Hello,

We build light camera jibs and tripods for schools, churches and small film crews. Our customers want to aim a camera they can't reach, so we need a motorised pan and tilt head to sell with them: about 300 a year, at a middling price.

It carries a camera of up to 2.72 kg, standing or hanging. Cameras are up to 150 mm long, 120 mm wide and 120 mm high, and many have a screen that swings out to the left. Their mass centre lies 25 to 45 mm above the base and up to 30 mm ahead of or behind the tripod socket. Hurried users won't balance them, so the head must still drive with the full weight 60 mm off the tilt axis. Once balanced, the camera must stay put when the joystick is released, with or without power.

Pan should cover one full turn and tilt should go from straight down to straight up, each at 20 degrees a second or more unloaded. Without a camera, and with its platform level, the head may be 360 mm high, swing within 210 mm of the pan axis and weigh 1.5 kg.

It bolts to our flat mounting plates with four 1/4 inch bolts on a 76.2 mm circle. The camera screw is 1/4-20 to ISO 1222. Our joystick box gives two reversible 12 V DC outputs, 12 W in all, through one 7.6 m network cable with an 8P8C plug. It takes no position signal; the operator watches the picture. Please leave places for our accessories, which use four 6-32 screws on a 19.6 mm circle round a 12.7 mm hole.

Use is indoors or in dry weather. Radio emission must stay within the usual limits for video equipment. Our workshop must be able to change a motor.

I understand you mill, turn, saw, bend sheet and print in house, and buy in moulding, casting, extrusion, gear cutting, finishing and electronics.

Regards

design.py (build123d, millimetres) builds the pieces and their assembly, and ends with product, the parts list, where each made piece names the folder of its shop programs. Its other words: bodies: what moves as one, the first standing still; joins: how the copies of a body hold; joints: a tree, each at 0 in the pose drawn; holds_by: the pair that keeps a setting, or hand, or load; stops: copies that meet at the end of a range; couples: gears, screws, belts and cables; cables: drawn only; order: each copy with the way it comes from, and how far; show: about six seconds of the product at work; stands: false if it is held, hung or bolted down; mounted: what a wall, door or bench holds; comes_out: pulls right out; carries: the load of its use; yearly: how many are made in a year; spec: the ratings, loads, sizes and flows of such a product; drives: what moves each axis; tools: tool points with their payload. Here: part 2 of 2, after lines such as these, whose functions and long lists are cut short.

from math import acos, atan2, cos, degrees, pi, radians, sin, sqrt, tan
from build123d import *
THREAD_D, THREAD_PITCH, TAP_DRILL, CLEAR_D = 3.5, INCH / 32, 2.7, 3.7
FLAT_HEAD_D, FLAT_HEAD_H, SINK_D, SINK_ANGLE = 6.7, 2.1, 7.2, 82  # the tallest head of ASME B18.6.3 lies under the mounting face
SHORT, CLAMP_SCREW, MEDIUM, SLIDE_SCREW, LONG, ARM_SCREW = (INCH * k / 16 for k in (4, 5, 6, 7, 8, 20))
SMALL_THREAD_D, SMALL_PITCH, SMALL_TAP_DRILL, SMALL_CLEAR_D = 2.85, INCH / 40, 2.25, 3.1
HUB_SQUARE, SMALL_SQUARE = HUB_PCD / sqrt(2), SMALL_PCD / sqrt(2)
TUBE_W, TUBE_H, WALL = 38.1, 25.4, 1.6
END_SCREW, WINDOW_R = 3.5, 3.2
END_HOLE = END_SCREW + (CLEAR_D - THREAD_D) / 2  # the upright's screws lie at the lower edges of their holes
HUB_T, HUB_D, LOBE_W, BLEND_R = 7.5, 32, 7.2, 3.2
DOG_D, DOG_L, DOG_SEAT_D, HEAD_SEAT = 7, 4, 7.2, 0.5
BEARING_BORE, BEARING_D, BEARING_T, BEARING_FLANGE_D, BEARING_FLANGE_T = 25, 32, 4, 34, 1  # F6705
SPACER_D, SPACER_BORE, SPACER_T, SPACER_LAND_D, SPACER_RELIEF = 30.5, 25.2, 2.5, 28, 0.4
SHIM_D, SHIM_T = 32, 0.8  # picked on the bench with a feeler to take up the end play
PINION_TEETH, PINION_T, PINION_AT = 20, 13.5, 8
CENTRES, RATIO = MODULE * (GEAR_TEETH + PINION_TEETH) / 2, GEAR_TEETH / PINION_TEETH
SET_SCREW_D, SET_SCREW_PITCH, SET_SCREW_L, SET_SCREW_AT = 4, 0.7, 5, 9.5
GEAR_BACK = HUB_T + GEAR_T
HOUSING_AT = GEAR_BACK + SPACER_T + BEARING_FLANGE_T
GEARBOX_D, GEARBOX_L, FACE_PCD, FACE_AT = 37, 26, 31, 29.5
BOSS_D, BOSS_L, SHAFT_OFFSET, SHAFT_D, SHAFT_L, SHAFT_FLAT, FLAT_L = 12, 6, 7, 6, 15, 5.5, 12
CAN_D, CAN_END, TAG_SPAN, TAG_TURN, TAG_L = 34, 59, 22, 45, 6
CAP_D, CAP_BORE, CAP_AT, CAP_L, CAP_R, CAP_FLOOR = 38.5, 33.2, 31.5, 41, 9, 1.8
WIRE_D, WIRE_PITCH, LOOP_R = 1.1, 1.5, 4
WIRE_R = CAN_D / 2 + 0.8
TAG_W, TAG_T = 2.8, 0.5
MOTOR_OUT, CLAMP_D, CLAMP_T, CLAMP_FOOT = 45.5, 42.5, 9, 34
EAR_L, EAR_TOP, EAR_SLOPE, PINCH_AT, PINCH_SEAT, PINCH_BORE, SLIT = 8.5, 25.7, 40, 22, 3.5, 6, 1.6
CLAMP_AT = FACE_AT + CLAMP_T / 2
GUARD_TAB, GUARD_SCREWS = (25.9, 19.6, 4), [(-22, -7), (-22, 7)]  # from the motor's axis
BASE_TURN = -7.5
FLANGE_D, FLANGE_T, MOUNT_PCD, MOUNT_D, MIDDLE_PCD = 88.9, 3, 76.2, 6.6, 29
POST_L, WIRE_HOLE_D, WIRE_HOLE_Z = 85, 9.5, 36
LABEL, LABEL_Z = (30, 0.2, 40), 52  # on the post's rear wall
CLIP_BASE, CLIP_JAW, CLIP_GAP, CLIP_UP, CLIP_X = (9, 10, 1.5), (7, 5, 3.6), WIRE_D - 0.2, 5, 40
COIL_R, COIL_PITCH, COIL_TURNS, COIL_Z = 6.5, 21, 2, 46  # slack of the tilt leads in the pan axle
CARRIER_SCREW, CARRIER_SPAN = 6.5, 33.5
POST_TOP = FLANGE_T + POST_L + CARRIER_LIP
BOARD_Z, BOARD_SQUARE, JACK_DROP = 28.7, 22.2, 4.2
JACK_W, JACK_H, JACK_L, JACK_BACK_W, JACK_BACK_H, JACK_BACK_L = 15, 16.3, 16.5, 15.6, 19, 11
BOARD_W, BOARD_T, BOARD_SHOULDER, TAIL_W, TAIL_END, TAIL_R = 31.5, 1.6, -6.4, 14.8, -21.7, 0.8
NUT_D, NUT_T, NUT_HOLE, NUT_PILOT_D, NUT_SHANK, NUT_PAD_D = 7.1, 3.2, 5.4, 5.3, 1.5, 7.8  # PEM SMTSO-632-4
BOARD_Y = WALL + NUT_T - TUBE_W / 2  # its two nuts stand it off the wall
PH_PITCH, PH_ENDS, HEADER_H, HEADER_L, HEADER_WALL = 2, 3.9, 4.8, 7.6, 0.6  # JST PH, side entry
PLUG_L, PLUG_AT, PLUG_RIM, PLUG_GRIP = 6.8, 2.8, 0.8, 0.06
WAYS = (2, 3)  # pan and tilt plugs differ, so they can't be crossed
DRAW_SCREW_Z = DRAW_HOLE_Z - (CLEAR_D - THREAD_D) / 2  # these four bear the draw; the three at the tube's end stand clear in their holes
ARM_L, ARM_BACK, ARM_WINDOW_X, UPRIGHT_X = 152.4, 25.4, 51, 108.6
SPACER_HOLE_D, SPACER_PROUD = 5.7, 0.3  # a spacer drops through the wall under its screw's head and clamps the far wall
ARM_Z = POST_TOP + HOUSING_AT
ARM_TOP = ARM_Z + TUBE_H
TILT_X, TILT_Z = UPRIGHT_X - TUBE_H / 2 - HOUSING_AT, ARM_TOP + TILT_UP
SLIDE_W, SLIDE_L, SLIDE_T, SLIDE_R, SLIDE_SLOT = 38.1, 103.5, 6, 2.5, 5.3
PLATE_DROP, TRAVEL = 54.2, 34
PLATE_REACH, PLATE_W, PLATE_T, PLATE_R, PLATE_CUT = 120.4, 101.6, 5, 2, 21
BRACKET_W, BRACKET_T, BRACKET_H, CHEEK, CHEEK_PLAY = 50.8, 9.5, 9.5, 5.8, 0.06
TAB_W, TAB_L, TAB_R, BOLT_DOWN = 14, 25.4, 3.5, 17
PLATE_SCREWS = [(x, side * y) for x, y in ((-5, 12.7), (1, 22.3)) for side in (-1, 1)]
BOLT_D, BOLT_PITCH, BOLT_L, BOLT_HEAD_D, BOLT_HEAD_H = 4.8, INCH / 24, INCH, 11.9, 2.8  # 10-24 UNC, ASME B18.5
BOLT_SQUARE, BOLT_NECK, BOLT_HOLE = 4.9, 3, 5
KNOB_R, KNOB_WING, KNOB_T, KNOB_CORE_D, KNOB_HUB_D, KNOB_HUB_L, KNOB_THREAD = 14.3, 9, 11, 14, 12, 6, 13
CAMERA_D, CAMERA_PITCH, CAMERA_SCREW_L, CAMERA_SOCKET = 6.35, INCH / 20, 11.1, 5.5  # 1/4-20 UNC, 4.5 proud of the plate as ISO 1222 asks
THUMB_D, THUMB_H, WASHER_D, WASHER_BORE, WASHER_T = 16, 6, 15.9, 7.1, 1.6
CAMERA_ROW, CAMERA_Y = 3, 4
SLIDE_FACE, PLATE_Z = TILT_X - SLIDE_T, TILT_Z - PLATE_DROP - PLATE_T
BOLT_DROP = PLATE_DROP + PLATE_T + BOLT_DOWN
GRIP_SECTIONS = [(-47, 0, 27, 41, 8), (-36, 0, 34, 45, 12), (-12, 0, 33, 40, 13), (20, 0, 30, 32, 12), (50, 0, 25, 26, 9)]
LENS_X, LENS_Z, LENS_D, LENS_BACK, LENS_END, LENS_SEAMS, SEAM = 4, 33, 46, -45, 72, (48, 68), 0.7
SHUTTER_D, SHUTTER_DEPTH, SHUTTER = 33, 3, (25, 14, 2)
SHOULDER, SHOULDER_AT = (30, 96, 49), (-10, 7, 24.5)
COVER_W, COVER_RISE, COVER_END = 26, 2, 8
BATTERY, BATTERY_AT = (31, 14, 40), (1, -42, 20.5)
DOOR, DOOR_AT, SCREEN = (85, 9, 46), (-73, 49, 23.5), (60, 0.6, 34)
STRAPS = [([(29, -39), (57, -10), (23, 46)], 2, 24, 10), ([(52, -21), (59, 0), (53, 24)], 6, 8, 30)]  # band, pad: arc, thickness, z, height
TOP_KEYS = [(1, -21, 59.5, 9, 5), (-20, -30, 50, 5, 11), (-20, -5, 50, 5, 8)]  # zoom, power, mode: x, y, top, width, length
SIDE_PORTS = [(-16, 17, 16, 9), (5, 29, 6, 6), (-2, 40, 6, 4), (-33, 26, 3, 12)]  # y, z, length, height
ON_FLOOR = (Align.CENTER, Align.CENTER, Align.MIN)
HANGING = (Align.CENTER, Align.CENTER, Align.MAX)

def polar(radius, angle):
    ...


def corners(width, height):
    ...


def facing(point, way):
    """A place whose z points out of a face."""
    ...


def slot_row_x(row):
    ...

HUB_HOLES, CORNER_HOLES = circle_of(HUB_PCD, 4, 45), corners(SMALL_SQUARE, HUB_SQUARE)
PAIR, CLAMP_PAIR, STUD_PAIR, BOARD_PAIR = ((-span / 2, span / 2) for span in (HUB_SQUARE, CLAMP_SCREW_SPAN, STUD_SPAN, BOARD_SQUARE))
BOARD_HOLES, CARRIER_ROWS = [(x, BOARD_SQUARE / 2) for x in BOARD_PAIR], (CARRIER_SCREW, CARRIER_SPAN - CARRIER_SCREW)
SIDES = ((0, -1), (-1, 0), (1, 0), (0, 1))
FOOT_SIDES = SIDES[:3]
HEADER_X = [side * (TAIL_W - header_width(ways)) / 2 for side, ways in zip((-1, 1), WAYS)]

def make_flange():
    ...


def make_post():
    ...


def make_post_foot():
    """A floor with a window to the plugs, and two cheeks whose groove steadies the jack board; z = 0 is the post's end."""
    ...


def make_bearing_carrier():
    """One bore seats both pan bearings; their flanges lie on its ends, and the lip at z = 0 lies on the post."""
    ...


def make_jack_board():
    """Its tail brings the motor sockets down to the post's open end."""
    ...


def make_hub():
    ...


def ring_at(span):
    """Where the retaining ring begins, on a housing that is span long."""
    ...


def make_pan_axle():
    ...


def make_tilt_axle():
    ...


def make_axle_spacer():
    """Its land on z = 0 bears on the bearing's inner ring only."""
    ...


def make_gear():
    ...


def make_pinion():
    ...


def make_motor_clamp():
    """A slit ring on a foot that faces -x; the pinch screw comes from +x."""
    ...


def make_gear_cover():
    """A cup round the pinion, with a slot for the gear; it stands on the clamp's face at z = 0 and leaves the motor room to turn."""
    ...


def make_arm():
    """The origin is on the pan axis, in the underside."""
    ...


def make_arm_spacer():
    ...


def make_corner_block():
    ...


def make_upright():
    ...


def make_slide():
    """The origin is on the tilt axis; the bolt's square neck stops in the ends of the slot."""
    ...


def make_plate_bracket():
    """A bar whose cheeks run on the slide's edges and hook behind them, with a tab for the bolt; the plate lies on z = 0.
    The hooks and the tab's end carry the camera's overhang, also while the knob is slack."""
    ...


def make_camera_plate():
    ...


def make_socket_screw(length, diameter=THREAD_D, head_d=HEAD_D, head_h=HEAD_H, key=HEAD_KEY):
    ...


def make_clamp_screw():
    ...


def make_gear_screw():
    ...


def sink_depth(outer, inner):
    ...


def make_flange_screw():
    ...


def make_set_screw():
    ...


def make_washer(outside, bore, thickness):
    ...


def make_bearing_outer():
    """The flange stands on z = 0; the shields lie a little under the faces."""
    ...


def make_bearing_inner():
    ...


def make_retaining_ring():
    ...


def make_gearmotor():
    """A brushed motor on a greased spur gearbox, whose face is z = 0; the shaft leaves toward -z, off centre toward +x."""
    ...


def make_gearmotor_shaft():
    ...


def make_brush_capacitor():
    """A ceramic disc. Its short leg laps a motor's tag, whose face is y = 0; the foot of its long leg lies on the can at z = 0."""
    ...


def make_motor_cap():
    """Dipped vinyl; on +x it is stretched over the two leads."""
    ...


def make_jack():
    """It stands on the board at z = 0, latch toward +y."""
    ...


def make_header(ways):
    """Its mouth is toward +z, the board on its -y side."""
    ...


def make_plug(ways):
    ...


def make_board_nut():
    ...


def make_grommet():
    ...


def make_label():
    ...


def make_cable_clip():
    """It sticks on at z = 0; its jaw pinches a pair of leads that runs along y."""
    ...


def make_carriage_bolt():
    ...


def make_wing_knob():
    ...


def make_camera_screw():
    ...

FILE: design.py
def make_camcorder():
    """The payload, lens toward +y, with its screen swung open."""
    front = Plane(origin=(LENS_X, LENS_END, LENS_Z), x_dir=(-1, 0, 0), z_dir=(0, 1, 0))
    with BuildPart() as camcorder:
        with Locations(front):  # barrel
            Cylinder(LENS_D / 2, LENS_END - LENS_BACK, align=HANGING)
        fillet(camcorder.edges().filter_by(GeomType.CIRCLE), 2)
        for y in LENS_SEAMS:
            with BuildSketch(front.offset(y - LENS_END)):
                Circle(LENS_D)
                Circle(LENS_D / 2 - SEAM, mode=Mode.SUBTRACT)
            extrude(amount=SEAM, mode=Mode.SUBTRACT)
        with Locations(front.offset(-SHUTTER_DEPTH)):
            Cone(SHUTTER_D / 2, SHUTTER_D / 2 + SHUTTER_DEPTH, SHUTTER_DEPTH, align=ON_FLOOR, mode=Mode.SUBTRACT)
            Box(*SHUTTER, mode=Mode.SUBTRACT)
            Box(SHUTTER[0], SEAM, SHUTTER[2] + 2 * SEAM, rotation=(0, 0, -20), mode=Mode.SUBTRACT)
        with BuildSketch(front.offset(COVER_END - LENS_END)):  # top cover
            Circle(LENS_D / 2 + COVER_RISE)
            Rectangle(COVER_W, LENS_D, align=(Align.CENTER, Align.MIN), mode=Mode.INTERSECT)
        extrude(amount=LENS_BACK - COVER_END - 1)
        for y, left, right, top, radius in GRIP_SECTIONS:
            with BuildSketch(Plane.XZ.offset(-y)) as section:
                with Locations((left, 0)):
                    Rectangle(right - left, top, align=Align.MIN)
                fillet(section.vertices().group_by(Axis.Y)[-1], radius)
                fillet(section.vertices().group_by(Axis.Y)[0], radius / 3)
        loft()
        for (width, depth, height), (x, y, z), radius in ((SHOULDER, SHOULDER_AT, 2.4), (BATTERY, BATTERY_AT, 2.5), (DOOR, DOOR_AT, 5)):
            with BuildSketch(Plane.XZ.offset(-y)), Locations((x, z)):
                RectangleRounded(width, height, radius)
            extrude(amount=depth / 2, both=True)
        with Locations(SCREEN_AT):
            Box(*SCREEN, mode=Mode.SUBTRACT)
        with Locations(facing((DOOR_AT[0] - 37, DOOR_AT[1], DOOR_AT[2] - 11), (0, -1, 0))):  # menu button
            Cylinder(2.6, DOOR[1] / 2 + 1, align=ON_FLOOR)
        with Locations((-27, DOOR_AT[1], DOOR_AT[2])):  # hinge
            Cylinder(7, 34)
        with BuildSketch(Plane.XZ.offset(44)), Locations((21.5, 34)):  # record button
            SlotOverall(12, 5.5, rotation=90)
        extrude(amount=4.5)
        for x, y, top, width, length in TOP_KEYS:
            with BuildSketch(Plane.XY.offset(top)), Locations((x, y)):
                RectangleRounded(width, length, 2)
            extrude(amount=-4)
        for y, z, length, height in SIDE_PORTS:
            with Locations((SHOULDER_AT[0] - SHOULDER[0] / 2, y, z)):
                Box(2, length, height, mode=Mode.SUBTRACT)
        for arc, thickness, z, height in STRAPS:
            with BuildSketch(Plane.XY.offset(z)):
                SlotArc(Edge.make_three_point_arc(*arc), thickness)
            extrude(amount=height)
        Cylinder(CAMERA_D / 2, CAMERA_SOCKET, align=ON_FLOOR, mode=Mode.SUBTRACT)
    return camcorder.part


def make_camcorder_screen():
    with BuildPart() as glass:
        Box(*SCREEN)
    return glass.part


# ---------------------------------------------------------------- places

FLIP = Rot(180, 0, 0)
BASE = Rot(0, 0, BASE_TURN)
POST = BASE * Pos(0, 0, FLANGE_T)
BOARD = POST * Plane(origin=(0, BOARD_Y, BOARD_Z), x_dir=(-1, 0, 0), z_dir=(0, 1, 0)).location
HEADERS = [BOARD * Pos(x, TAIL_END + HEADER_L, BOARD_T + HEADER_H / 2) * Rot(90, 0, 0) for x in HEADER_X]
CLIPS = [BOARD * Pos(0, CLIP_UP, BOARD_T), Pos(CLIP_X, 0, ARM_Z + WALL) * Rot(0, 0, -90)]
UPRIGHT = Pos(UPRIGHT_X, 0, ARM_TOP)
PLATE = Pos(SLIDE_FACE, 0, PLATE_Z)
KNOB = PLATE * Plane(origin=(-BRACKET_T, 0, -BOLT_DOWN), x_dir=(0, 0, -1), z_dir=(-1, 0, 0)).location * Rot(0, 0, 15)
CAMERA = PLATE * Pos(slot_row_x(CAMERA_ROW), CAMERA_Y, PLATE_T)
SCREEN_AT = Pos(DOOR_AT) * Pos(0, (SCREEN[1] - DOOR[1]) / 2)

# Pan, then tilt. z runs along the axle from the hub; a drive's x points at its motor.
PAN = Pos(0, 0, ARM_Z) * FLIP
TILT = Plane(origin=(TILT_X, 0, TILT_Z), x_dir=(0, 1, 0), z_dir=(1, 0, 0)).location
SPINDLES = [(PAN, CARRIER_SPAN), (TILT, TUBE_H)]
DRIVE_TURNS = (-BASE_TURN, 0)
DRIVES = [place * Rot(0, 0, turn) for (place, _), turn in zip(SPINDLES, DRIVE_TURNS)]
BEARINGS = [place * seat for place, span in SPINDLES for seat in (Pos(0, 0, HOUSING_AT) * FLIP, Pos(0, 0, HOUSING_AT + span))]

# Each motor is turned in its clamp until its offset shaft stands at the gears' centre distance.
ECCENTRIC = degrees(acos((CENTRES ** 2 - MOTOR_OUT ** 2 - SHAFT_OFFSET ** 2) / (2 * MOTOR_OUT * SHAFT_OFFSET)))
MOTOR_TURNS, CAP_TURNS = (ECCENTRIC, -ECCENTRIC), (180, -90)
MOTORS = [drive * Pos(MOTOR_OUT, 0, FACE_AT) * Rot(0, 0, turn) for drive, turn in zip(DRIVES, MOTOR_TURNS)]
CAPS = [motor * Pos(0, 0, CAP_AT) * Rot(0, 0, turn) for motor, turn in zip(MOTORS, CAP_TURNS)]
CAPACITOR_TURNS = (TAG_TURN + 180, TAG_TURN)  # on the side of the tags away from the leads
CAPACITORS = [motor * Rot(0, 0, turn) * Pos(side * TAG_SPAN / 2, TAG_T / 2, CAN_END) for motor, turn in zip(MOTORS, CAPACITOR_TURNS) for side in (-1, 1)]


def meshed(drive_turn, motor_turn):
    """A pinion's place in its drive, with a gap toward the gear's tooth."""
    x, y = polar(SHAFT_OFFSET, motor_turn)
    line = degrees(atan2(y, MOTOR_OUT + x))
    pitch = 360 / PINION_TEETH
    return Pos(MOTOR_OUT + x, y) * Rot(0, 0, 7 * pitch + (line + pitch / 2 + RATIO * (line + drive_turn)) % pitch)


SHAFTS = [drive * meshed(*turns) for drive, *turns in zip(DRIVES, DRIVE_TURNS, MOTOR_TURNS)]

CARRIER_SCREWS = [BASE * facing((x, y, POST_TOP - down), (x, 0, 0)) for down in CARRIER_ROWS for x, y in corners(TUBE_W, HUB_SQUARE)]
FOOT_SCREWS = [*[POST * facing((x, y, DRAW_SCREW_Z), (0, y, 0)) for x, y in corners(BOARD_SQUARE, TUBE_W)],
               *[POST * facing((x * TUBE_W / 2, y * TUBE_W / 2, END_HOLE), (x, y, 0)) for x, y in FOOT_SIDES]]
CORNER_SIDE_SCREWS = [UPRIGHT * facing((x * TUBE_H / 2, y * TUBE_W / 2, END_SCREW), (x, y, 0)) for x, y in SIDES]
BOARD_SCREWS = [BOARD * Pos(x, y, -NUT_T - WALL) * FLIP for x, y in BOARD_HOLES]
WALL_SCREWS = CARRIER_SCREWS + FOOT_SCREWS + CORNER_SIDE_SCREWS + BOARD_SCREWS
CLAMP_SCREWS = [drive * facing((TUBE_W / 2 - WALL, y, CLAMP_AT), (-1, 0, 0)) for drive in DRIVES for y in CLAMP_PAIR]

if __name__ == "__main__":
    short_screw, slide_screw, long_screw, arm_screw = map(make_socket_screw, (SHORT, SLIDE_SCREW, LONG, ARM_SCREW))
    gear_screw, flange_screw, set_screw, clamp_screw = make_gear_screw(), make_flange_screw(), make_set_screw(), make_clamp_screw()
    outer, inner, axle_spacer = make_bearing_outer(), make_bearing_inner(), make_axle_spacer()
    hub, gear, shim, ring = make_hub(), make_gear(), make_washer(SHIM_D, SPACER_BORE, SHIM_T), make_retaining_ring()
    clamp, motor, shaft, pinion, cap = make_motor_clamp(), make_gearmotor(), make_gearmotor_shaft(), make_pinion(), make_motor_cap()
    arm_spacer, board_nut, cable_clip, capacitor = make_arm_spacer(), make_board_nut(), make_cable_clip(), make_brush_capacitor()
    gear_cover = make_gear_cover()
    assembly = Compound(children=[
        BASE * make_flange(),  # Flange-1
        POST * make_post(),  # Post-1
        POST * make_post_foot(),  # Post foot-1
        *[BASE * Pos(x, y, sink_depth(SINK_D, THREAD_D) - FLAT_HEAD_H) * FLIP * flange_screw for x, y in HUB_HOLES],  # Flange screw
        BASE * BEARINGS[0] * make_bearing_carrier(),  # Bearing carrier-1
        BOARD * make_jack_board(),  # Jack board-1
        BOARD * Pos(0, -JACK_DROP) * Rot(0, 180, 0) * make_jack(),  # Jack-1
        *[BOARD * Pos(x, y) * FLIP * board_nut for x, y in BOARD_HOLES],  # Board nut
        HEADERS[0] * make_header(WAYS[0]),  # Header-1
        HEADERS[0] * Pos(0, 0, PLUG_AT) * make_plug(WAYS[0]),  # Plug-1
        HEADERS[1] * make_header(WAYS[1]),  # Tilt header-1
        HEADERS[1] * Pos(0, 0, PLUG_AT) * make_plug(WAYS[1]),  # Tilt plug-1
        POST * facing(((TUBE_W - WALL) / 2, 0, WIRE_HOLE_Z), (1, 0, 0)) * make_grommet(),  # Grommet-1
        POST * Pos(0, TUBE_W / 2, LABEL_Z) * make_label(),  # Label-1
        *[place * cable_clip for place in CLIPS],  # Cable clip
        *[seat * outer for seat in BEARINGS],  # Bearing outer ring
        *[seat * inner for seat in BEARINGS],  # Bearing inner ring
        *[seat * Pos(0, 0, BEARING_FLANGE_T) * axle_spacer for seat in BEARINGS],  # Axle spacer
        PAN * make_pan_axle(),  # Pan axle-1
        TILT * make_tilt_axle(),  # Tilt axle-1
        *[place * hub for place, _ in SPINDLES],  # Hub
        *[place * Pos(0, 0, HUB_T) * gear for place, _ in SPINDLES],  # Gear
        *[place * Pos(x, y, GEAR_BACK - HEAD_SEAT) * gear_screw for place, _ in SPINDLES for x, y in HUB_HOLES],  # Gear screw
        *[place * Pos(0, 0, ring_at(span) - SHIM_T) * shim for place, span in SPINDLES],  # Shim
        *[place * Pos(0, 0, ring_at(span)) * ring for place, span in SPINDLES],  # Retaining ring
        *[drive * Pos(MOTOR_OUT, 0, CLAMP_AT) * clamp for drive in DRIVES],  # Motor clamp
        *[drive * Pos(MOTOR_OUT, 0, FACE_AT) * gear_cover for drive in DRIVES],  # Gear cover
        *[drive * Pos(MOTOR_OUT + x, y, FACE_AT - GUARD_TAB[2]) * FLIP * clamp_screw for drive in DRIVES for x, y in GUARD_SCREWS],  # Cover screw
        *[drive * facing((MOTOR_OUT + PINCH_SEAT, -PINCH_AT, CLAMP_AT), (1, 0, 0)) * slide_screw for drive in DRIVES],  # Pinch screw
        *[place * motor for place in MOTORS],  # Gearmotor
        *[place * Pos(0, 0, FACE_AT) * shaft for place in SHAFTS],  # Gearmotor shaft
        *[place * Pos(0, 0, PINION_AT) * pinion for place in SHAFTS],  # Pinion
        *[place * facing((SHAFT_FLAT - SHAFT_D / 2 + SET_SCREW_L, 0, PINION_AT + SET_SCREW_AT), (1, 0, 0)) * set_screw for place in SHAFTS],  # Set screw
        *[place * capacitor for place in CAPACITORS],  # Brush capacitor
        *[place * cap for place in CAPS],  # Motor cap
        Pos(0, 0, ARM_Z) * make_arm(),  # Arm-1
        *[Pos(x, y, ARM_Z + WALL) * arm_spacer for x, y in HUB_HOLES],  # Arm spacer
        *[Pos(UPRIGHT_X + x, y, ARM_Z - SPACER_PROUD) * arm_spacer for x, y in CORNER_HOLES],  # Arm spacer
        *[Pos(x, y, ARM_TOP + SPACER_PROUD) * arm_screw for x, y in HUB_HOLES],  # Hub screw
        *[Pos(UPRIGHT_X + x, y, ARM_Z - SPACER_PROUD) * FLIP * arm_screw for x, y in CORNER_HOLES],  # Corner screw
        UPRIGHT * make_corner_block(),  # Corner block-1
        UPRIGHT * make_upright(),  # Upright-1
        *[place * short_screw for place in WALL_SCREWS],  # Wall screw
        *[place * clamp_screw for place in CLAMP_SCREWS],  # Clamp screw
        TILT * make_slide(),  # Slide-1
        *[TILT * Pos(x, y, -SLIDE_T) * FLIP * slide_screw for x, y in HUB_HOLES],  # Slide screw
        PLATE * make_plate_bracket(),  # Plate bracket-1
        PLATE * make_camera_plate(),  # Camera plate-1
        *[PLATE * Pos(x, y, PLATE_T) * long_screw for x, y in PLATE_SCREWS],  # Plate screw
        TILT * Pos(0, -BOLT_DROP) * make_carriage_bolt(),  # Carriage bolt-1
        KNOB * make_wing_knob(),  # Wing knob-1
        CAMERA * Pos(0, 0, -PLATE_T) * FLIP * make_washer(WASHER_D, WASHER_BORE, WASHER_T),  # Camera washer-1
        CAMERA * Pos(0, 0, -PLATE_T - WASHER_T) * FLIP * make_camera_screw(),  # Camera screw-1
        CAMERA * make_camcorder(),  # Camcorder-1
        CAMERA * SCREEN_AT * make_camcorder_screen(),  # Camcorder screen-1
    ])


# ---------------------------------------------------------------- product

ALUMINIUM, BLACK, BRIGHT = "aluminium 6061-T6", "black anodised", "aluminium"
PAYLOAD = 2.72
MOTOR_RPM, MOTOR_RATED, MOTOR_STALL, MESH_EFFICIENCY = 20, 0.44, 1.3, 0.95  # N m
X, Y, Z = (1, 0, 0), (0, 1, 0), (0, 0, 1)
WORLD = Location()


def point(place, *xyz):
    return list((place * Pos(*xyz)).position)


def way(place, direction, sign=1):
    return list(((place * Pos(direction)).position - place.position).normalized() * sign)


def copies(name, first, last=None):
    return [f"{name}-{k}" for k in range(first, (last or first) + 1)]


def made(name, finish=BLACK, material=ALUMINIUM):
    return {name: {"folder": name.lower().replace(" ", "_"), "material": material, "finish": finish}}


def bought(name, title, material, finish, grams=None, **more):
    return {name: {"bought": title, "material": material, "finish": finish, **({"grams": grams} if grams else {}), **more}}


def thread(male, start, end, d=THREAD_D, pitch=THREAD_PITCH):
    return [{"male": male, "d": d, "pitch": pitch, "from": [0, 0, start], "to": [0, 0, end]}]


def socket_screw(name, inches, length):
    return bought(name, f"socket cap screw 6-32 x {inches}", "steel", "blackened steel", threads=thread(True, 0, -length))


def put(names, place, direction, travel):
    """They come along that axis of the place; from its negative side if travel is negative."""
    return {"put": names, "from": way(place, direction, 1 if travel > 0 else -1), "travel": abs(travel)}


def wall_screws(places):
    return [f"Wall screw-{WALL_SCREWS.index(place) + 1}" for place in places]


def wall_screw_steps(places):
    return [put([name], place, Z, 80) for name, place in zip(wall_screws(places), places)]


def bearing_step(k):
    return put([f"Bearing outer ring-{k}", f"Bearing inner ring-{k}"], BEARINGS[k - 1], Z, 15)


def spindle(k, axle_name):
    """All that turns with an axle."""
    return [axle_name, f"Hub-{k}", f"Gear-{k}", f"Shim-{k}", f"Retaining ring-{k}", *copies("Gear screw", 4 * k - 3, 4 * k),
            *copies("Axle spacer", 2 * k - 1, 2 * k), *copies("Bearing inner ring", 2 * k - 1, 2 * k)]


def spindle_steps(k, axle_name):
    place = SPINDLES[k - 1][0]
    return [{"group": f"spindle {k}", "steps": [
                {"put": [axle_name]}, put([f"Hub-{k}"], place, Z, 70), put([f"Gear-{k}"], place, Z, 70),
                put(copies("Gear screw", 4 * k - 3, 4 * k), place, Z, 60), put([f"Axle spacer-{2 * k - 1}"], place, Z, 60)]},
            put([f"@spindle {k}"], place, Z, -60),
            *[put([name], place, Z, 60) for name in (f"Axle spacer-{2 * k}", f"Shim-{k}", f"Retaining ring-{k}")]]


def clamp_steps(k):
    """The clamp sits on its studs; its screws come straight through the far wall."""
    drive = DRIVES[k - 1]
    return [{"group": f"clamp {k}", "steps": [
                {"put": [f"Motor clamp-{k}"]}, put([f"Gear cover-{k}"], drive, Z, -15),
                put(copies("Cover screw", 2 * k - 1, 2 * k), drive, Z, -40)]},
            put([f"@clamp {k}"], drive, X, 30), put(copies("Clamp screw", 2 * k - 1, 2 * k), drive, X, -70)]


def motor_steps(k):
    drive, shaft_place = DRIVES[k - 1], SHAFTS[k - 1]
    return [{"group": f"motor {k}", "steps": [
                {"put": [f"Gearmotor-{k}", f"Gearmotor shaft-{k}"]}, put([f"Pinion-{k}"], drive, Z, -25),
                put([f"Set screw-{k}"], shaft_place, X, 25), put(copies("Brush capacitor", 2 * k - 1, 2 * k), drive, Z, 15),
                put([f"Motor cap-{k}"], drive, Z, 45)]},
            put([f"@motor {k}"], drive, Z, 110), put([f"Pinch screw-{k}"], drive, X, 30)]


def lead_start(k, side):
    """A lead's run from the first two ways of its plug, round a loop that lets the plug be drawn, and up between the foot's cheeks."""
    x, end = (side + WAYS[0] - WAYS[k]) * PH_PITCH / 2, PLUG_AT + PLUG_L
    return [["base", point(HEADERS[k], x, 0, end), [0, 0, -1]],
            ["base", point(HEADERS[k], x, LOOP_R, end + LOOP_R), way(POST, Y)],
            ["base", point(HEADERS[k], x, 2 * LOOP_R, end), [0, 0, 1]],
            ["base", point(HEADERS[k], x, 2 * LOOP_R, 0), [0, 0, 1]]]


def clipped(body, k, side):
    return [[body, point(CLIPS[k], side * WIRE_PITCH / 2, y, CLIP_BASE[2] + CLIP_GAP / 2), way(CLIPS[k], Y)] for y in (-3, 3)]


def coil(side):
    """Loose turns in the pan axle, which take up the pan and leave the middle free for camera cables."""
    points = []
    for quarter in range(4 * COIL_TURNS + 1):
        angle = 90 * (quarter - 1) - 12 * side
        points.append(["base", point(POST, *polar(COIL_R, angle), COIL_Z + quarter * COIL_PITCH / 4), way(POST, (*polar(2 * pi * COIL_R, angle + 90), COIL_PITCH))])
    return points


def lead_end(body, k, side):
    """A lead's run under the cap, from the rim to its solder tag."""
    place, rear, y = CAPS[k], CAN_END - CAP_AT, side * WIRE_PITCH / 2
    tag_x, tag_y = polar(side * TAG_SPAN / 2, (TAG_TURN - CAP_TURNS[k]) % 180)
    return [[body, point(place, WIRE_R, y, -0.5), way(place, Z)],
            [body, point(place, WIRE_R, y, rear / 2), way(place, Z)],
            [body, point(place, WIRE_R, y, rear), way(place, Z)],
            [body, point(place, WIRE_R - 5, 3 * y, rear + 4.6), way(place, (-1, side * 0.6, 0))],
            [body, point(place, tag_x, tag_y, rear + 4.6), way(place, (tag_x - WIRE_R + 5, tag_y - 3 * y, 0))]]


def pan_lead(side):
    """Out through the grommet and under the cap, which grips it."""
    across = side * WIRE_PITCH / 2
    return [*lead_start(0, side),
            ["base", point(POST, 5 - across, -2 - across, WIRE_HOLE_Z - 9), [0, 0, 1]],
            ["base", point(POST, 13, -across - 1.5, WIRE_HOLE_Z - 1), way(POST, X)],
            ["base", point(POST, TUBE_W / 2 - WALL, -across - 1, WIRE_HOLE_Z - 0.5), way(POST, (1, 0.2, 0.15))],
            ["base", point(POST, 24 + across, 8, WIRE_HOLE_Z + 3), way(POST, (0.45, 1, 0.4))],
            ["base", point(CAPS[0], WIRE_R + 3 - across, -5, -5.4), way(CAPS[0], (-0.4, 1, 0))],
            *lead_end("base", 0, side)]


def tilt_lead(side):
    """Clipped on the board and in the arm, with its slack between; then up the upright and out of its top window."""
    across, middle = side * WIRE_PITCH / 2, ARM_Z + TUBE_H / 2
    return [*lead_start(1, side), *clipped("base", 0, side), *coil(side),
            ["arm", [2, across, ARM_Z - 2], [0, 0, 1]],
            ["arm", [13, across, middle - 3], [1, 0, 0]],
            *clipped("arm", 1, -side),
            ["arm", [UPRIGHT_X - 20, across, middle - 3], [1, 0, 0]],
            ["arm", point(UPRIGHT, 0, across, 4), [0, 0, 1]],
            ["arm", point(UPRIGHT, 2, across - 8, 50), [0, 0, 1]],
            ["arm", point(UPRIGHT, 7, across, 95), way(WORLD, (0.2, 0.2, 1))],
            ["arm", point(UPRIGHT, 14, across + 9, 125), way(WORLD, (0.1, 0.6, 1))],
            ["arm", point(CAPS[1], WIRE_R + 3.5, 4.5 + across, -12), way(CAPS[1], (-0.4, -0.7, 1))],
            *lead_end("arm", 1, side)]


BEARING_NAME = "flanged thin-section ball bearing F6705ZZ, 25 x 32 x 4"
MOTOR_NAME = "DC gear motor 37 mm, 12 V 20 rpm, 0.5 A stalled"
CAMCORDER_NAME = "camcorder"

product = {
    "name": "Motorised camera pan and tilt head",
    "yearly": 300,
    "pieces": {
        **made("Flange"), **made("Post"), **made("Post foot"), **made("Bearing carrier"), **made("Motor clamp"),
        **made("Arm"), **made("Corner block"), **made("Upright"), **made("Slide"), **made("Plate bracket"), **made("Camera plate"),
        **made("Pan axle", BRIGHT), **made("Tilt axle", BRIGHT), **made("Hub", BRIGHT), **made("Gear", BRIGHT), **made("Arm spacer", BRIGHT),
        **made("Pinion", "brass", "brass C360"),
        **made("Axle spacer", "black plastic", "acetal (POM)"),
        **made("Gear cover", "black plastic", "ABS"),
        **made("Jack board", "green plastic", "FR4"),
        **bought("Gearmotor", MOTOR_NAME, "steel", "zinc steel", 185),
        **bought("Gearmotor shaft", MOTOR_NAME, "steel", "steel", 6),
        **bought("Brush capacitor", "ceramic disc capacitor 4.7 nF 100 V, tinned legs at 5 mm pitch", "ceramic", "#c8862e plastic", 0.2),
        **bought("Motor cap", "dipped vinyl cap 33.2 x 41", "TPE", "black plastic", 13),  # TPE stands for soft PVC
        **bought("Bearing outer ring", BEARING_NAME, "steel", "steel", 5),
        **bought("Bearing inner ring", BEARING_NAME, "steel", "steel", 3),
        **bought("Shim", "shim washer 25 x 32 x 0.8", "stainless steel 304", "stainless steel"),
        **bought("Retaining ring", "external retaining ring (circlip) DIN 471 25 x 1.2", "stainless spring steel 301", "stainless steel", flexible=True),
        **bought("Jack", "RJ45 8P8C socket, vertical, 1.5 A a contact", "PBT-GF30 V0", "black plastic", 4),
        **bought("Header", "JST PH header S2B-PH-K-S, 2 A", "PA6", "white plastic", 0.3),
        **bought("Plug", "JST PH plug PHR-2, 2 A", "PA6", "white plastic", 0.2),
        **bought("Tilt header", "JST PH header S3B-PH-K-S, 2 A", "PA6", "white plastic", 0.3),
        **bought("Tilt plug", "JST PH plug PHR-3, 2 A", "PA6", "white plastic", 0.2),
        **bought("Board nut", "tinned surface-mount nut 6-32, SMTSO-632-4", "steel", "steel", threads=thread(False, NUT_T, -NUT_SHANK)),
        **bought("Grommet", "rubber grommet, 1/4 bore, for a 3/8 hole in a 1/16 wall", "rubber", "black rubber"),
        **bought("Cable clip", "self-adhesive cable clip 9 x 10", "PA6", "black plastic"),
        **bought("Label", "self-adhesive vinyl label 30 x 40, printed BOLT DOWN FIRST: TIPS OVER WHEN LOOSE", "TPE", "#f2c230 plastic"),
        **socket_screw("Wall screw", "1/4", SHORT), **socket_screw("Slide screw", "7/16", SLIDE_SCREW),
        **socket_screw("Pinch screw", "7/16", SLIDE_SCREW), **socket_screw("Plate screw", "1/2", LONG),
        **socket_screw("Hub screw", "1 1/4", ARM_SCREW), **socket_screw("Corner screw", "1 1/4", ARM_SCREW),
        **bought("Clamp screw", "socket cap screw 4-40 x 5/16", "steel", "blackened steel", threads=thread(True, 0, -CLAMP_SCREW, SMALL_THREAD_D, SMALL_PITCH)),
        **bought("Cover screw", "socket cap screw 4-40 x 5/16", "steel", "blackened steel", threads=thread(True, 0, -CLAMP_SCREW, SMALL_THREAD_D, SMALL_PITCH)),
        **bought("Gear screw", "pan head screw 6-32 x 1/4", "steel", "zinc steel", threads=thread(True, 0, -SHORT)),
        **bought("Flange screw", "countersunk screw 6-32 x 3/8", "steel", "zinc steel", threads=thread(True, -FLAT_HEAD_H, -MEDIUM)),
        "Set screw": {"bought": "ISO4026 M4x5"},
        **bought("Carriage bolt", "carriage bolt 10-24 x 1", "steel", "zinc steel", threads=thread(True, -BOLT_NECK, -BOLT_L, BOLT_D, BOLT_PITCH)),
        **bought("Wing knob", "three-wing thumb nut 10-24 with brass insert", "PA6-GF30", "black plastic", 8, threads=thread(False, 0, KNOB_THREAD, BOLT_D, BOLT_PITCH)),
        **bought("Camera screw", "knurled thumb screw 1/4-20 x 7/16", "steel", "blackened steel", threads=thread(True, 0, -CAMERA_SCREW_L, CAMERA_D, CAMERA_PITCH)),
        **bought("Camera washer", "plain washer 1/4 inch SAE", "steel", "zinc steel"),
        **bought("Camcorder", CAMCORDER_NAME, "ABS", "black plastic", 350, prop=True, threads=thread(False, 0, CAMERA_SOCKET, CAMERA_D, CAMERA_PITCH)),
        **bought("Camcorder screen", CAMCORDER_NAME, "glass", "#9fc0e6 plastic", 3, prop=True),
    },
    "bodies": {
        "base": ["Flange-1", "Post-1"],
        "arm": [*spindle(1, "Pan axle-1"), "Arm-1", "Corner block-1", "Upright-1", *copies("Arm spacer", 1, 8), *copies("Hub screw", 1, 4),
                *copies("Corner screw", 1, 4), *wall_screws(CORNER_SIDE_SCREWS), *copies("Clamp screw", 3, 4), *copies("Bearing outer ring", 3, 4),
                "Motor clamp-2", "Gear cover-2", *copies("Cover screw", 3, 4), "Pinch screw-2", "Gearmotor-2", *copies("Brush capacitor", 3, 4), "Motor cap-2", "Cable clip-2"],
        "cradle": [*spindle(2, "Tilt axle-1"), "Slide-1", *copies("Slide screw", 1, 4)],
        "plate": ["Plate bracket-1", "Camera plate-1", *copies("Plate screw", 1, 4), "Carriage bolt-1", "Wing knob-1",
                  "Camera washer-1", "Camcorder-1", "Camcorder screen-1"],
        "camera screw": ["Camera screw-1"],
        "pan pinion": ["Gearmotor shaft-1", "Pinion-1", "Set screw-1"],
        "tilt pinion": ["Gearmotor shaft-2", "Pinion-2", "Set screw-2"],
    },
    "joins": [
        ["Pan axle-1", "Hub-1", "press"], ["Tilt axle-1", "Hub-2", "press"],
        *[[f"Bearing outer ring-{k}", seat, "press"] for k, seat in enumerate(("Bearing carrier-1", "Bearing carrier-1", "Upright-1", "Upright-1"), 1)],
        ["Retaining ring-1", "Pan axle-1", "snap"], ["Retaining ring-2", "Tilt axle-1", "snap"],
        *[[f"Motor clamp-{k}", f"Gearmotor-{k}", "clamp"] for k in (1, 2)],  # slackened, the motor turns to set the mesh; no joint
        *[[f"Motor cap-{k}", f"Gearmotor-{k}", "press"] for k in (1, 2)],
        *[[name, f"Gearmotor-{k}", "solder"] for k in (1, 2) for name in copies("Brush capacitor", 2 * k - 1, 2 * k)],  # one leg to a tag, one to the can
        *[[name, "Jack board-1", "solder"] for name in ("Jack-1", "Header-1", "Tilt header-1", *copies("Board nut", 1, 2))],
        ["Plug-1", "Header-1", "press"], ["Tilt plug-1", "Tilt header-1", "press"],  # a friction lock that pulls apart by hand
        ["Cable clip-1", "Jack board-1", "glue"], ["Cable clip-2", "Arm-1", "glue"],  # their own adhesive tape
        ["Grommet-1", "Post-1", "snap"],
        ["Label-1", "Post-1", "glue"],  # its own adhesive
    ],
    "joints": [
        # No stop or switch ends the pan: the operator keeps it to one turn. The tilt leads have slack for several turns more, between two clips.
        {"name": "pan", "type": "hinge", "on": "base", "moves": "arm", "at": [0, 0, POST_TOP], "axis": Z, "range": [-180, 180]},
        {"name": "tilt", "type": "hinge", "on": "arm", "moves": "cradle", "at": [UPRIGHT_X, 0, TILT_Z], "axis": X},  # no stop: 360 degrees and on
        {"name": "pan motor", "type": "hinge", "on": "base", "moves": "pan pinion", "at": point(SHAFTS[0], 0, 0, FACE_AT), "axis": Z},
        {"name": "tilt motor", "type": "hinge", "on": "arm", "moves": "tilt pinion", "at": point(SHAFTS[1], 0, 0, FACE_AT), "axis": X},
        {"name": "height", "type": "slide", "on": "cradle", "moves": "plate", "at": point(PLATE, 0, 0, -BOLT_DOWN), "axis": Z, "range": [0, TRAVEL],
         "holds_by": ["Plate bracket-1", "Slide-1"]},
        {"name": "camera screw", "type": "screw", "on": "plate", "moves": "camera screw", "at": point(CAMERA, 0, 0, 0), "axis": [0, 0, -1],
         "pitch": CAMERA_PITCH, "range": [0, 1440], "comes_out": True},
    ],
    "stops": [{"joint": "height", "at": at, "between": ["Carriage bolt-1", "Slide-1"]} for at in (0, TRAVEL)],

    "couples": [{"follows": f"{axis} motor", "drive": axis, "ratio": -RATIO, "between": [f"Pinion-{k}", f"Gear-{k}"]} for k, axis in ((1, "pan"), (2, "tilt"))],
    # The speed is that without load. Unpowered, only the gearbox's friction holds a balanced camera.
    "drives": [{"joint": axis, "by": [f"Gearmotor-{k}", f"Gearmotor shaft-{k}"], "rated": MOTOR_RATED * RATIO * MESH_EFFICIENCY,
                "peak": MOTOR_STALL * RATIO * MESH_EFFICIENCY, "speed": MOTOR_RPM * 6 / RATIO, "brake": False} for k, axis in ((1, "pan"), (2, "tilt"))],
    "tools": [{"on": "Camera plate-1", "at": point(CAMERA, 0, 0, 0), "payload_kg": PAYLOAD}],
    "carries": [{"on": ["Camera plate-1"], "newtons": PAYLOAD * 9.81}],
    # Supply: one rail, 12 V DC, 1 A with both motors stalled, from the adapter or battery of the joystick box.
    # That box is a cabinet of its own: it holds the power switch and feeds the jack by 7.6 m of CAT6.
    # Pan motor, 0.5 A stalled: bridge X, jack contacts 1+2 and 3+4, Header-1, Plug-1, red and black 24 AWG leads.
    # Tilt motor, 0.5 A stalled: bridge Y, jack contacts 5+6 and 7+8, Tilt header-1, Tilt plug-1, red and black 24 AWG leads through the pan axle.
    # On each motor 4.7 nF from either brush's tag to the can lead the brushes' noise back before it reaches the leads
    # The head has no brake, encoder, sensor, stop button or fan. Printed covers close off its two meshes.
    "cables": [{"d": WIRE_D, "finish": finish, "through": lead(side)} for lead in (pan_lead, tilt_lead) for side, finish in ((-1, "red plastic"), (1, "black plastic"))],
    "order": [
        {"put": ["Post-1"]},
        {"group": "pan cartridge", "steps": [{"put": ["Bearing carrier-1"]}, bearing_step(1), bearing_step(2), *spindle_steps(1, "Pan axle-1")]},
        put(["@pan cartridge"], BASE, Z, 50), *wall_screw_steps(CARRIER_SCREWS),
        *clamp_steps(1),
        {"group": "jack board", "steps": [
            {"put": ["Jack board-1"]}, put(copies("Board nut", 1, 2), BOARD, Z, -10), put(["Header-1", "Tilt header-1"], BOARD, Z, 10),
            put(["Jack-1"], BOARD, Z, -10), put(["Cable clip-1"], BOARD, Z, 10),
            put(["Plug-1", "Tilt plug-1"], BOARD, Y, -10)]},  # on their leads, whose other ends are soldered to the motors later
        {"put": ["@jack board"], "path": [way(BOARD, Z, JACK_L - NUT_T + 0.5), [0, 0, -60]]}, *wall_screw_steps(BOARD_SCREWS),
        put(["Grommet-1"], BASE, X, 65),
        put(["Post foot-1"], BASE, Z, -35), *wall_screw_steps(FOOT_SCREWS),
        *motor_steps(1),
        put(["Flange-1"], BASE, Z, -20), put(copies("Flange screw", 1, 4), BASE, Z, -20),
        put(["Label-1"], BASE, Y, 20),
        put(["Arm-1"], WORLD, Z, 20), put(copies("Arm spacer", 1, 4), WORLD, Z, 35), put(copies("Hub screw", 1, 4), WORLD, Z, 40),
        put(["Cable clip-2"], WORLD, Z, 35),
        {"group": "upright", "steps": [
            {"put": ["Upright-1"]}, bearing_step(3), bearing_step(4), *spindle_steps(2, "Tilt axle-1"), *clamp_steps(2),
            put(["Corner block-1"], WORLD, Z, -20), *wall_screw_steps(CORNER_SIDE_SCREWS)]},
        put(["@upright"], WORLD, Z, 30), put(copies("Arm spacer", 5, 8), WORLD, Z, -35), put(copies("Corner screw", 1, 4), WORLD, Z, -45),
        *motor_steps(2),
        {"group": "cradle", "steps": [  # the slide lines the plate's notch up with the cheeks while the plate screws are tightened
            {"put": ["Slide-1"]}, put(["Plate bracket-1"], WORLD, Z, -35), put(["Carriage bolt-1"], WORLD, X, 35), put(["Wing knob-1"], WORLD, X, -30),
            put(["Camera plate-1"], WORLD, X, -30), put(copies("Plate screw", 1, 4), WORLD, Z, 90)]},
        put(["@cradle"], WORLD, X, -30), put(copies("Slide screw", 1, 4), WORLD, X, -140),
        put(["Camcorder-1", "Camcorder screen-1"], WORLD, Z, 110),
        put(["Camera washer-1"], WORLD, Z, -20), put(["Camera screw-1"], WORLD, Z, -25),
    ],
    "show": [
        {"move": {"pan": 50, "tilt": 30}, "seconds": 2.1},
        {"move": {"pan": -40, "tilt": -35}, "seconds": 3.8},
        {"move": {"pan": -130, "tilt": 15}, "seconds": 3.8},
    ],
    "stands": False,  # the flange is bolted to the tripod or jib before the camera goes on
    "mounted": ["Flange-1"],
    "spec": {"grams": 1340, "volts": 12, "watts": 12, "mates": [["Camera screw-1", "1/4-20"], ["Flange-1", f"PCD {MOUNT_PCD}"]]},
}
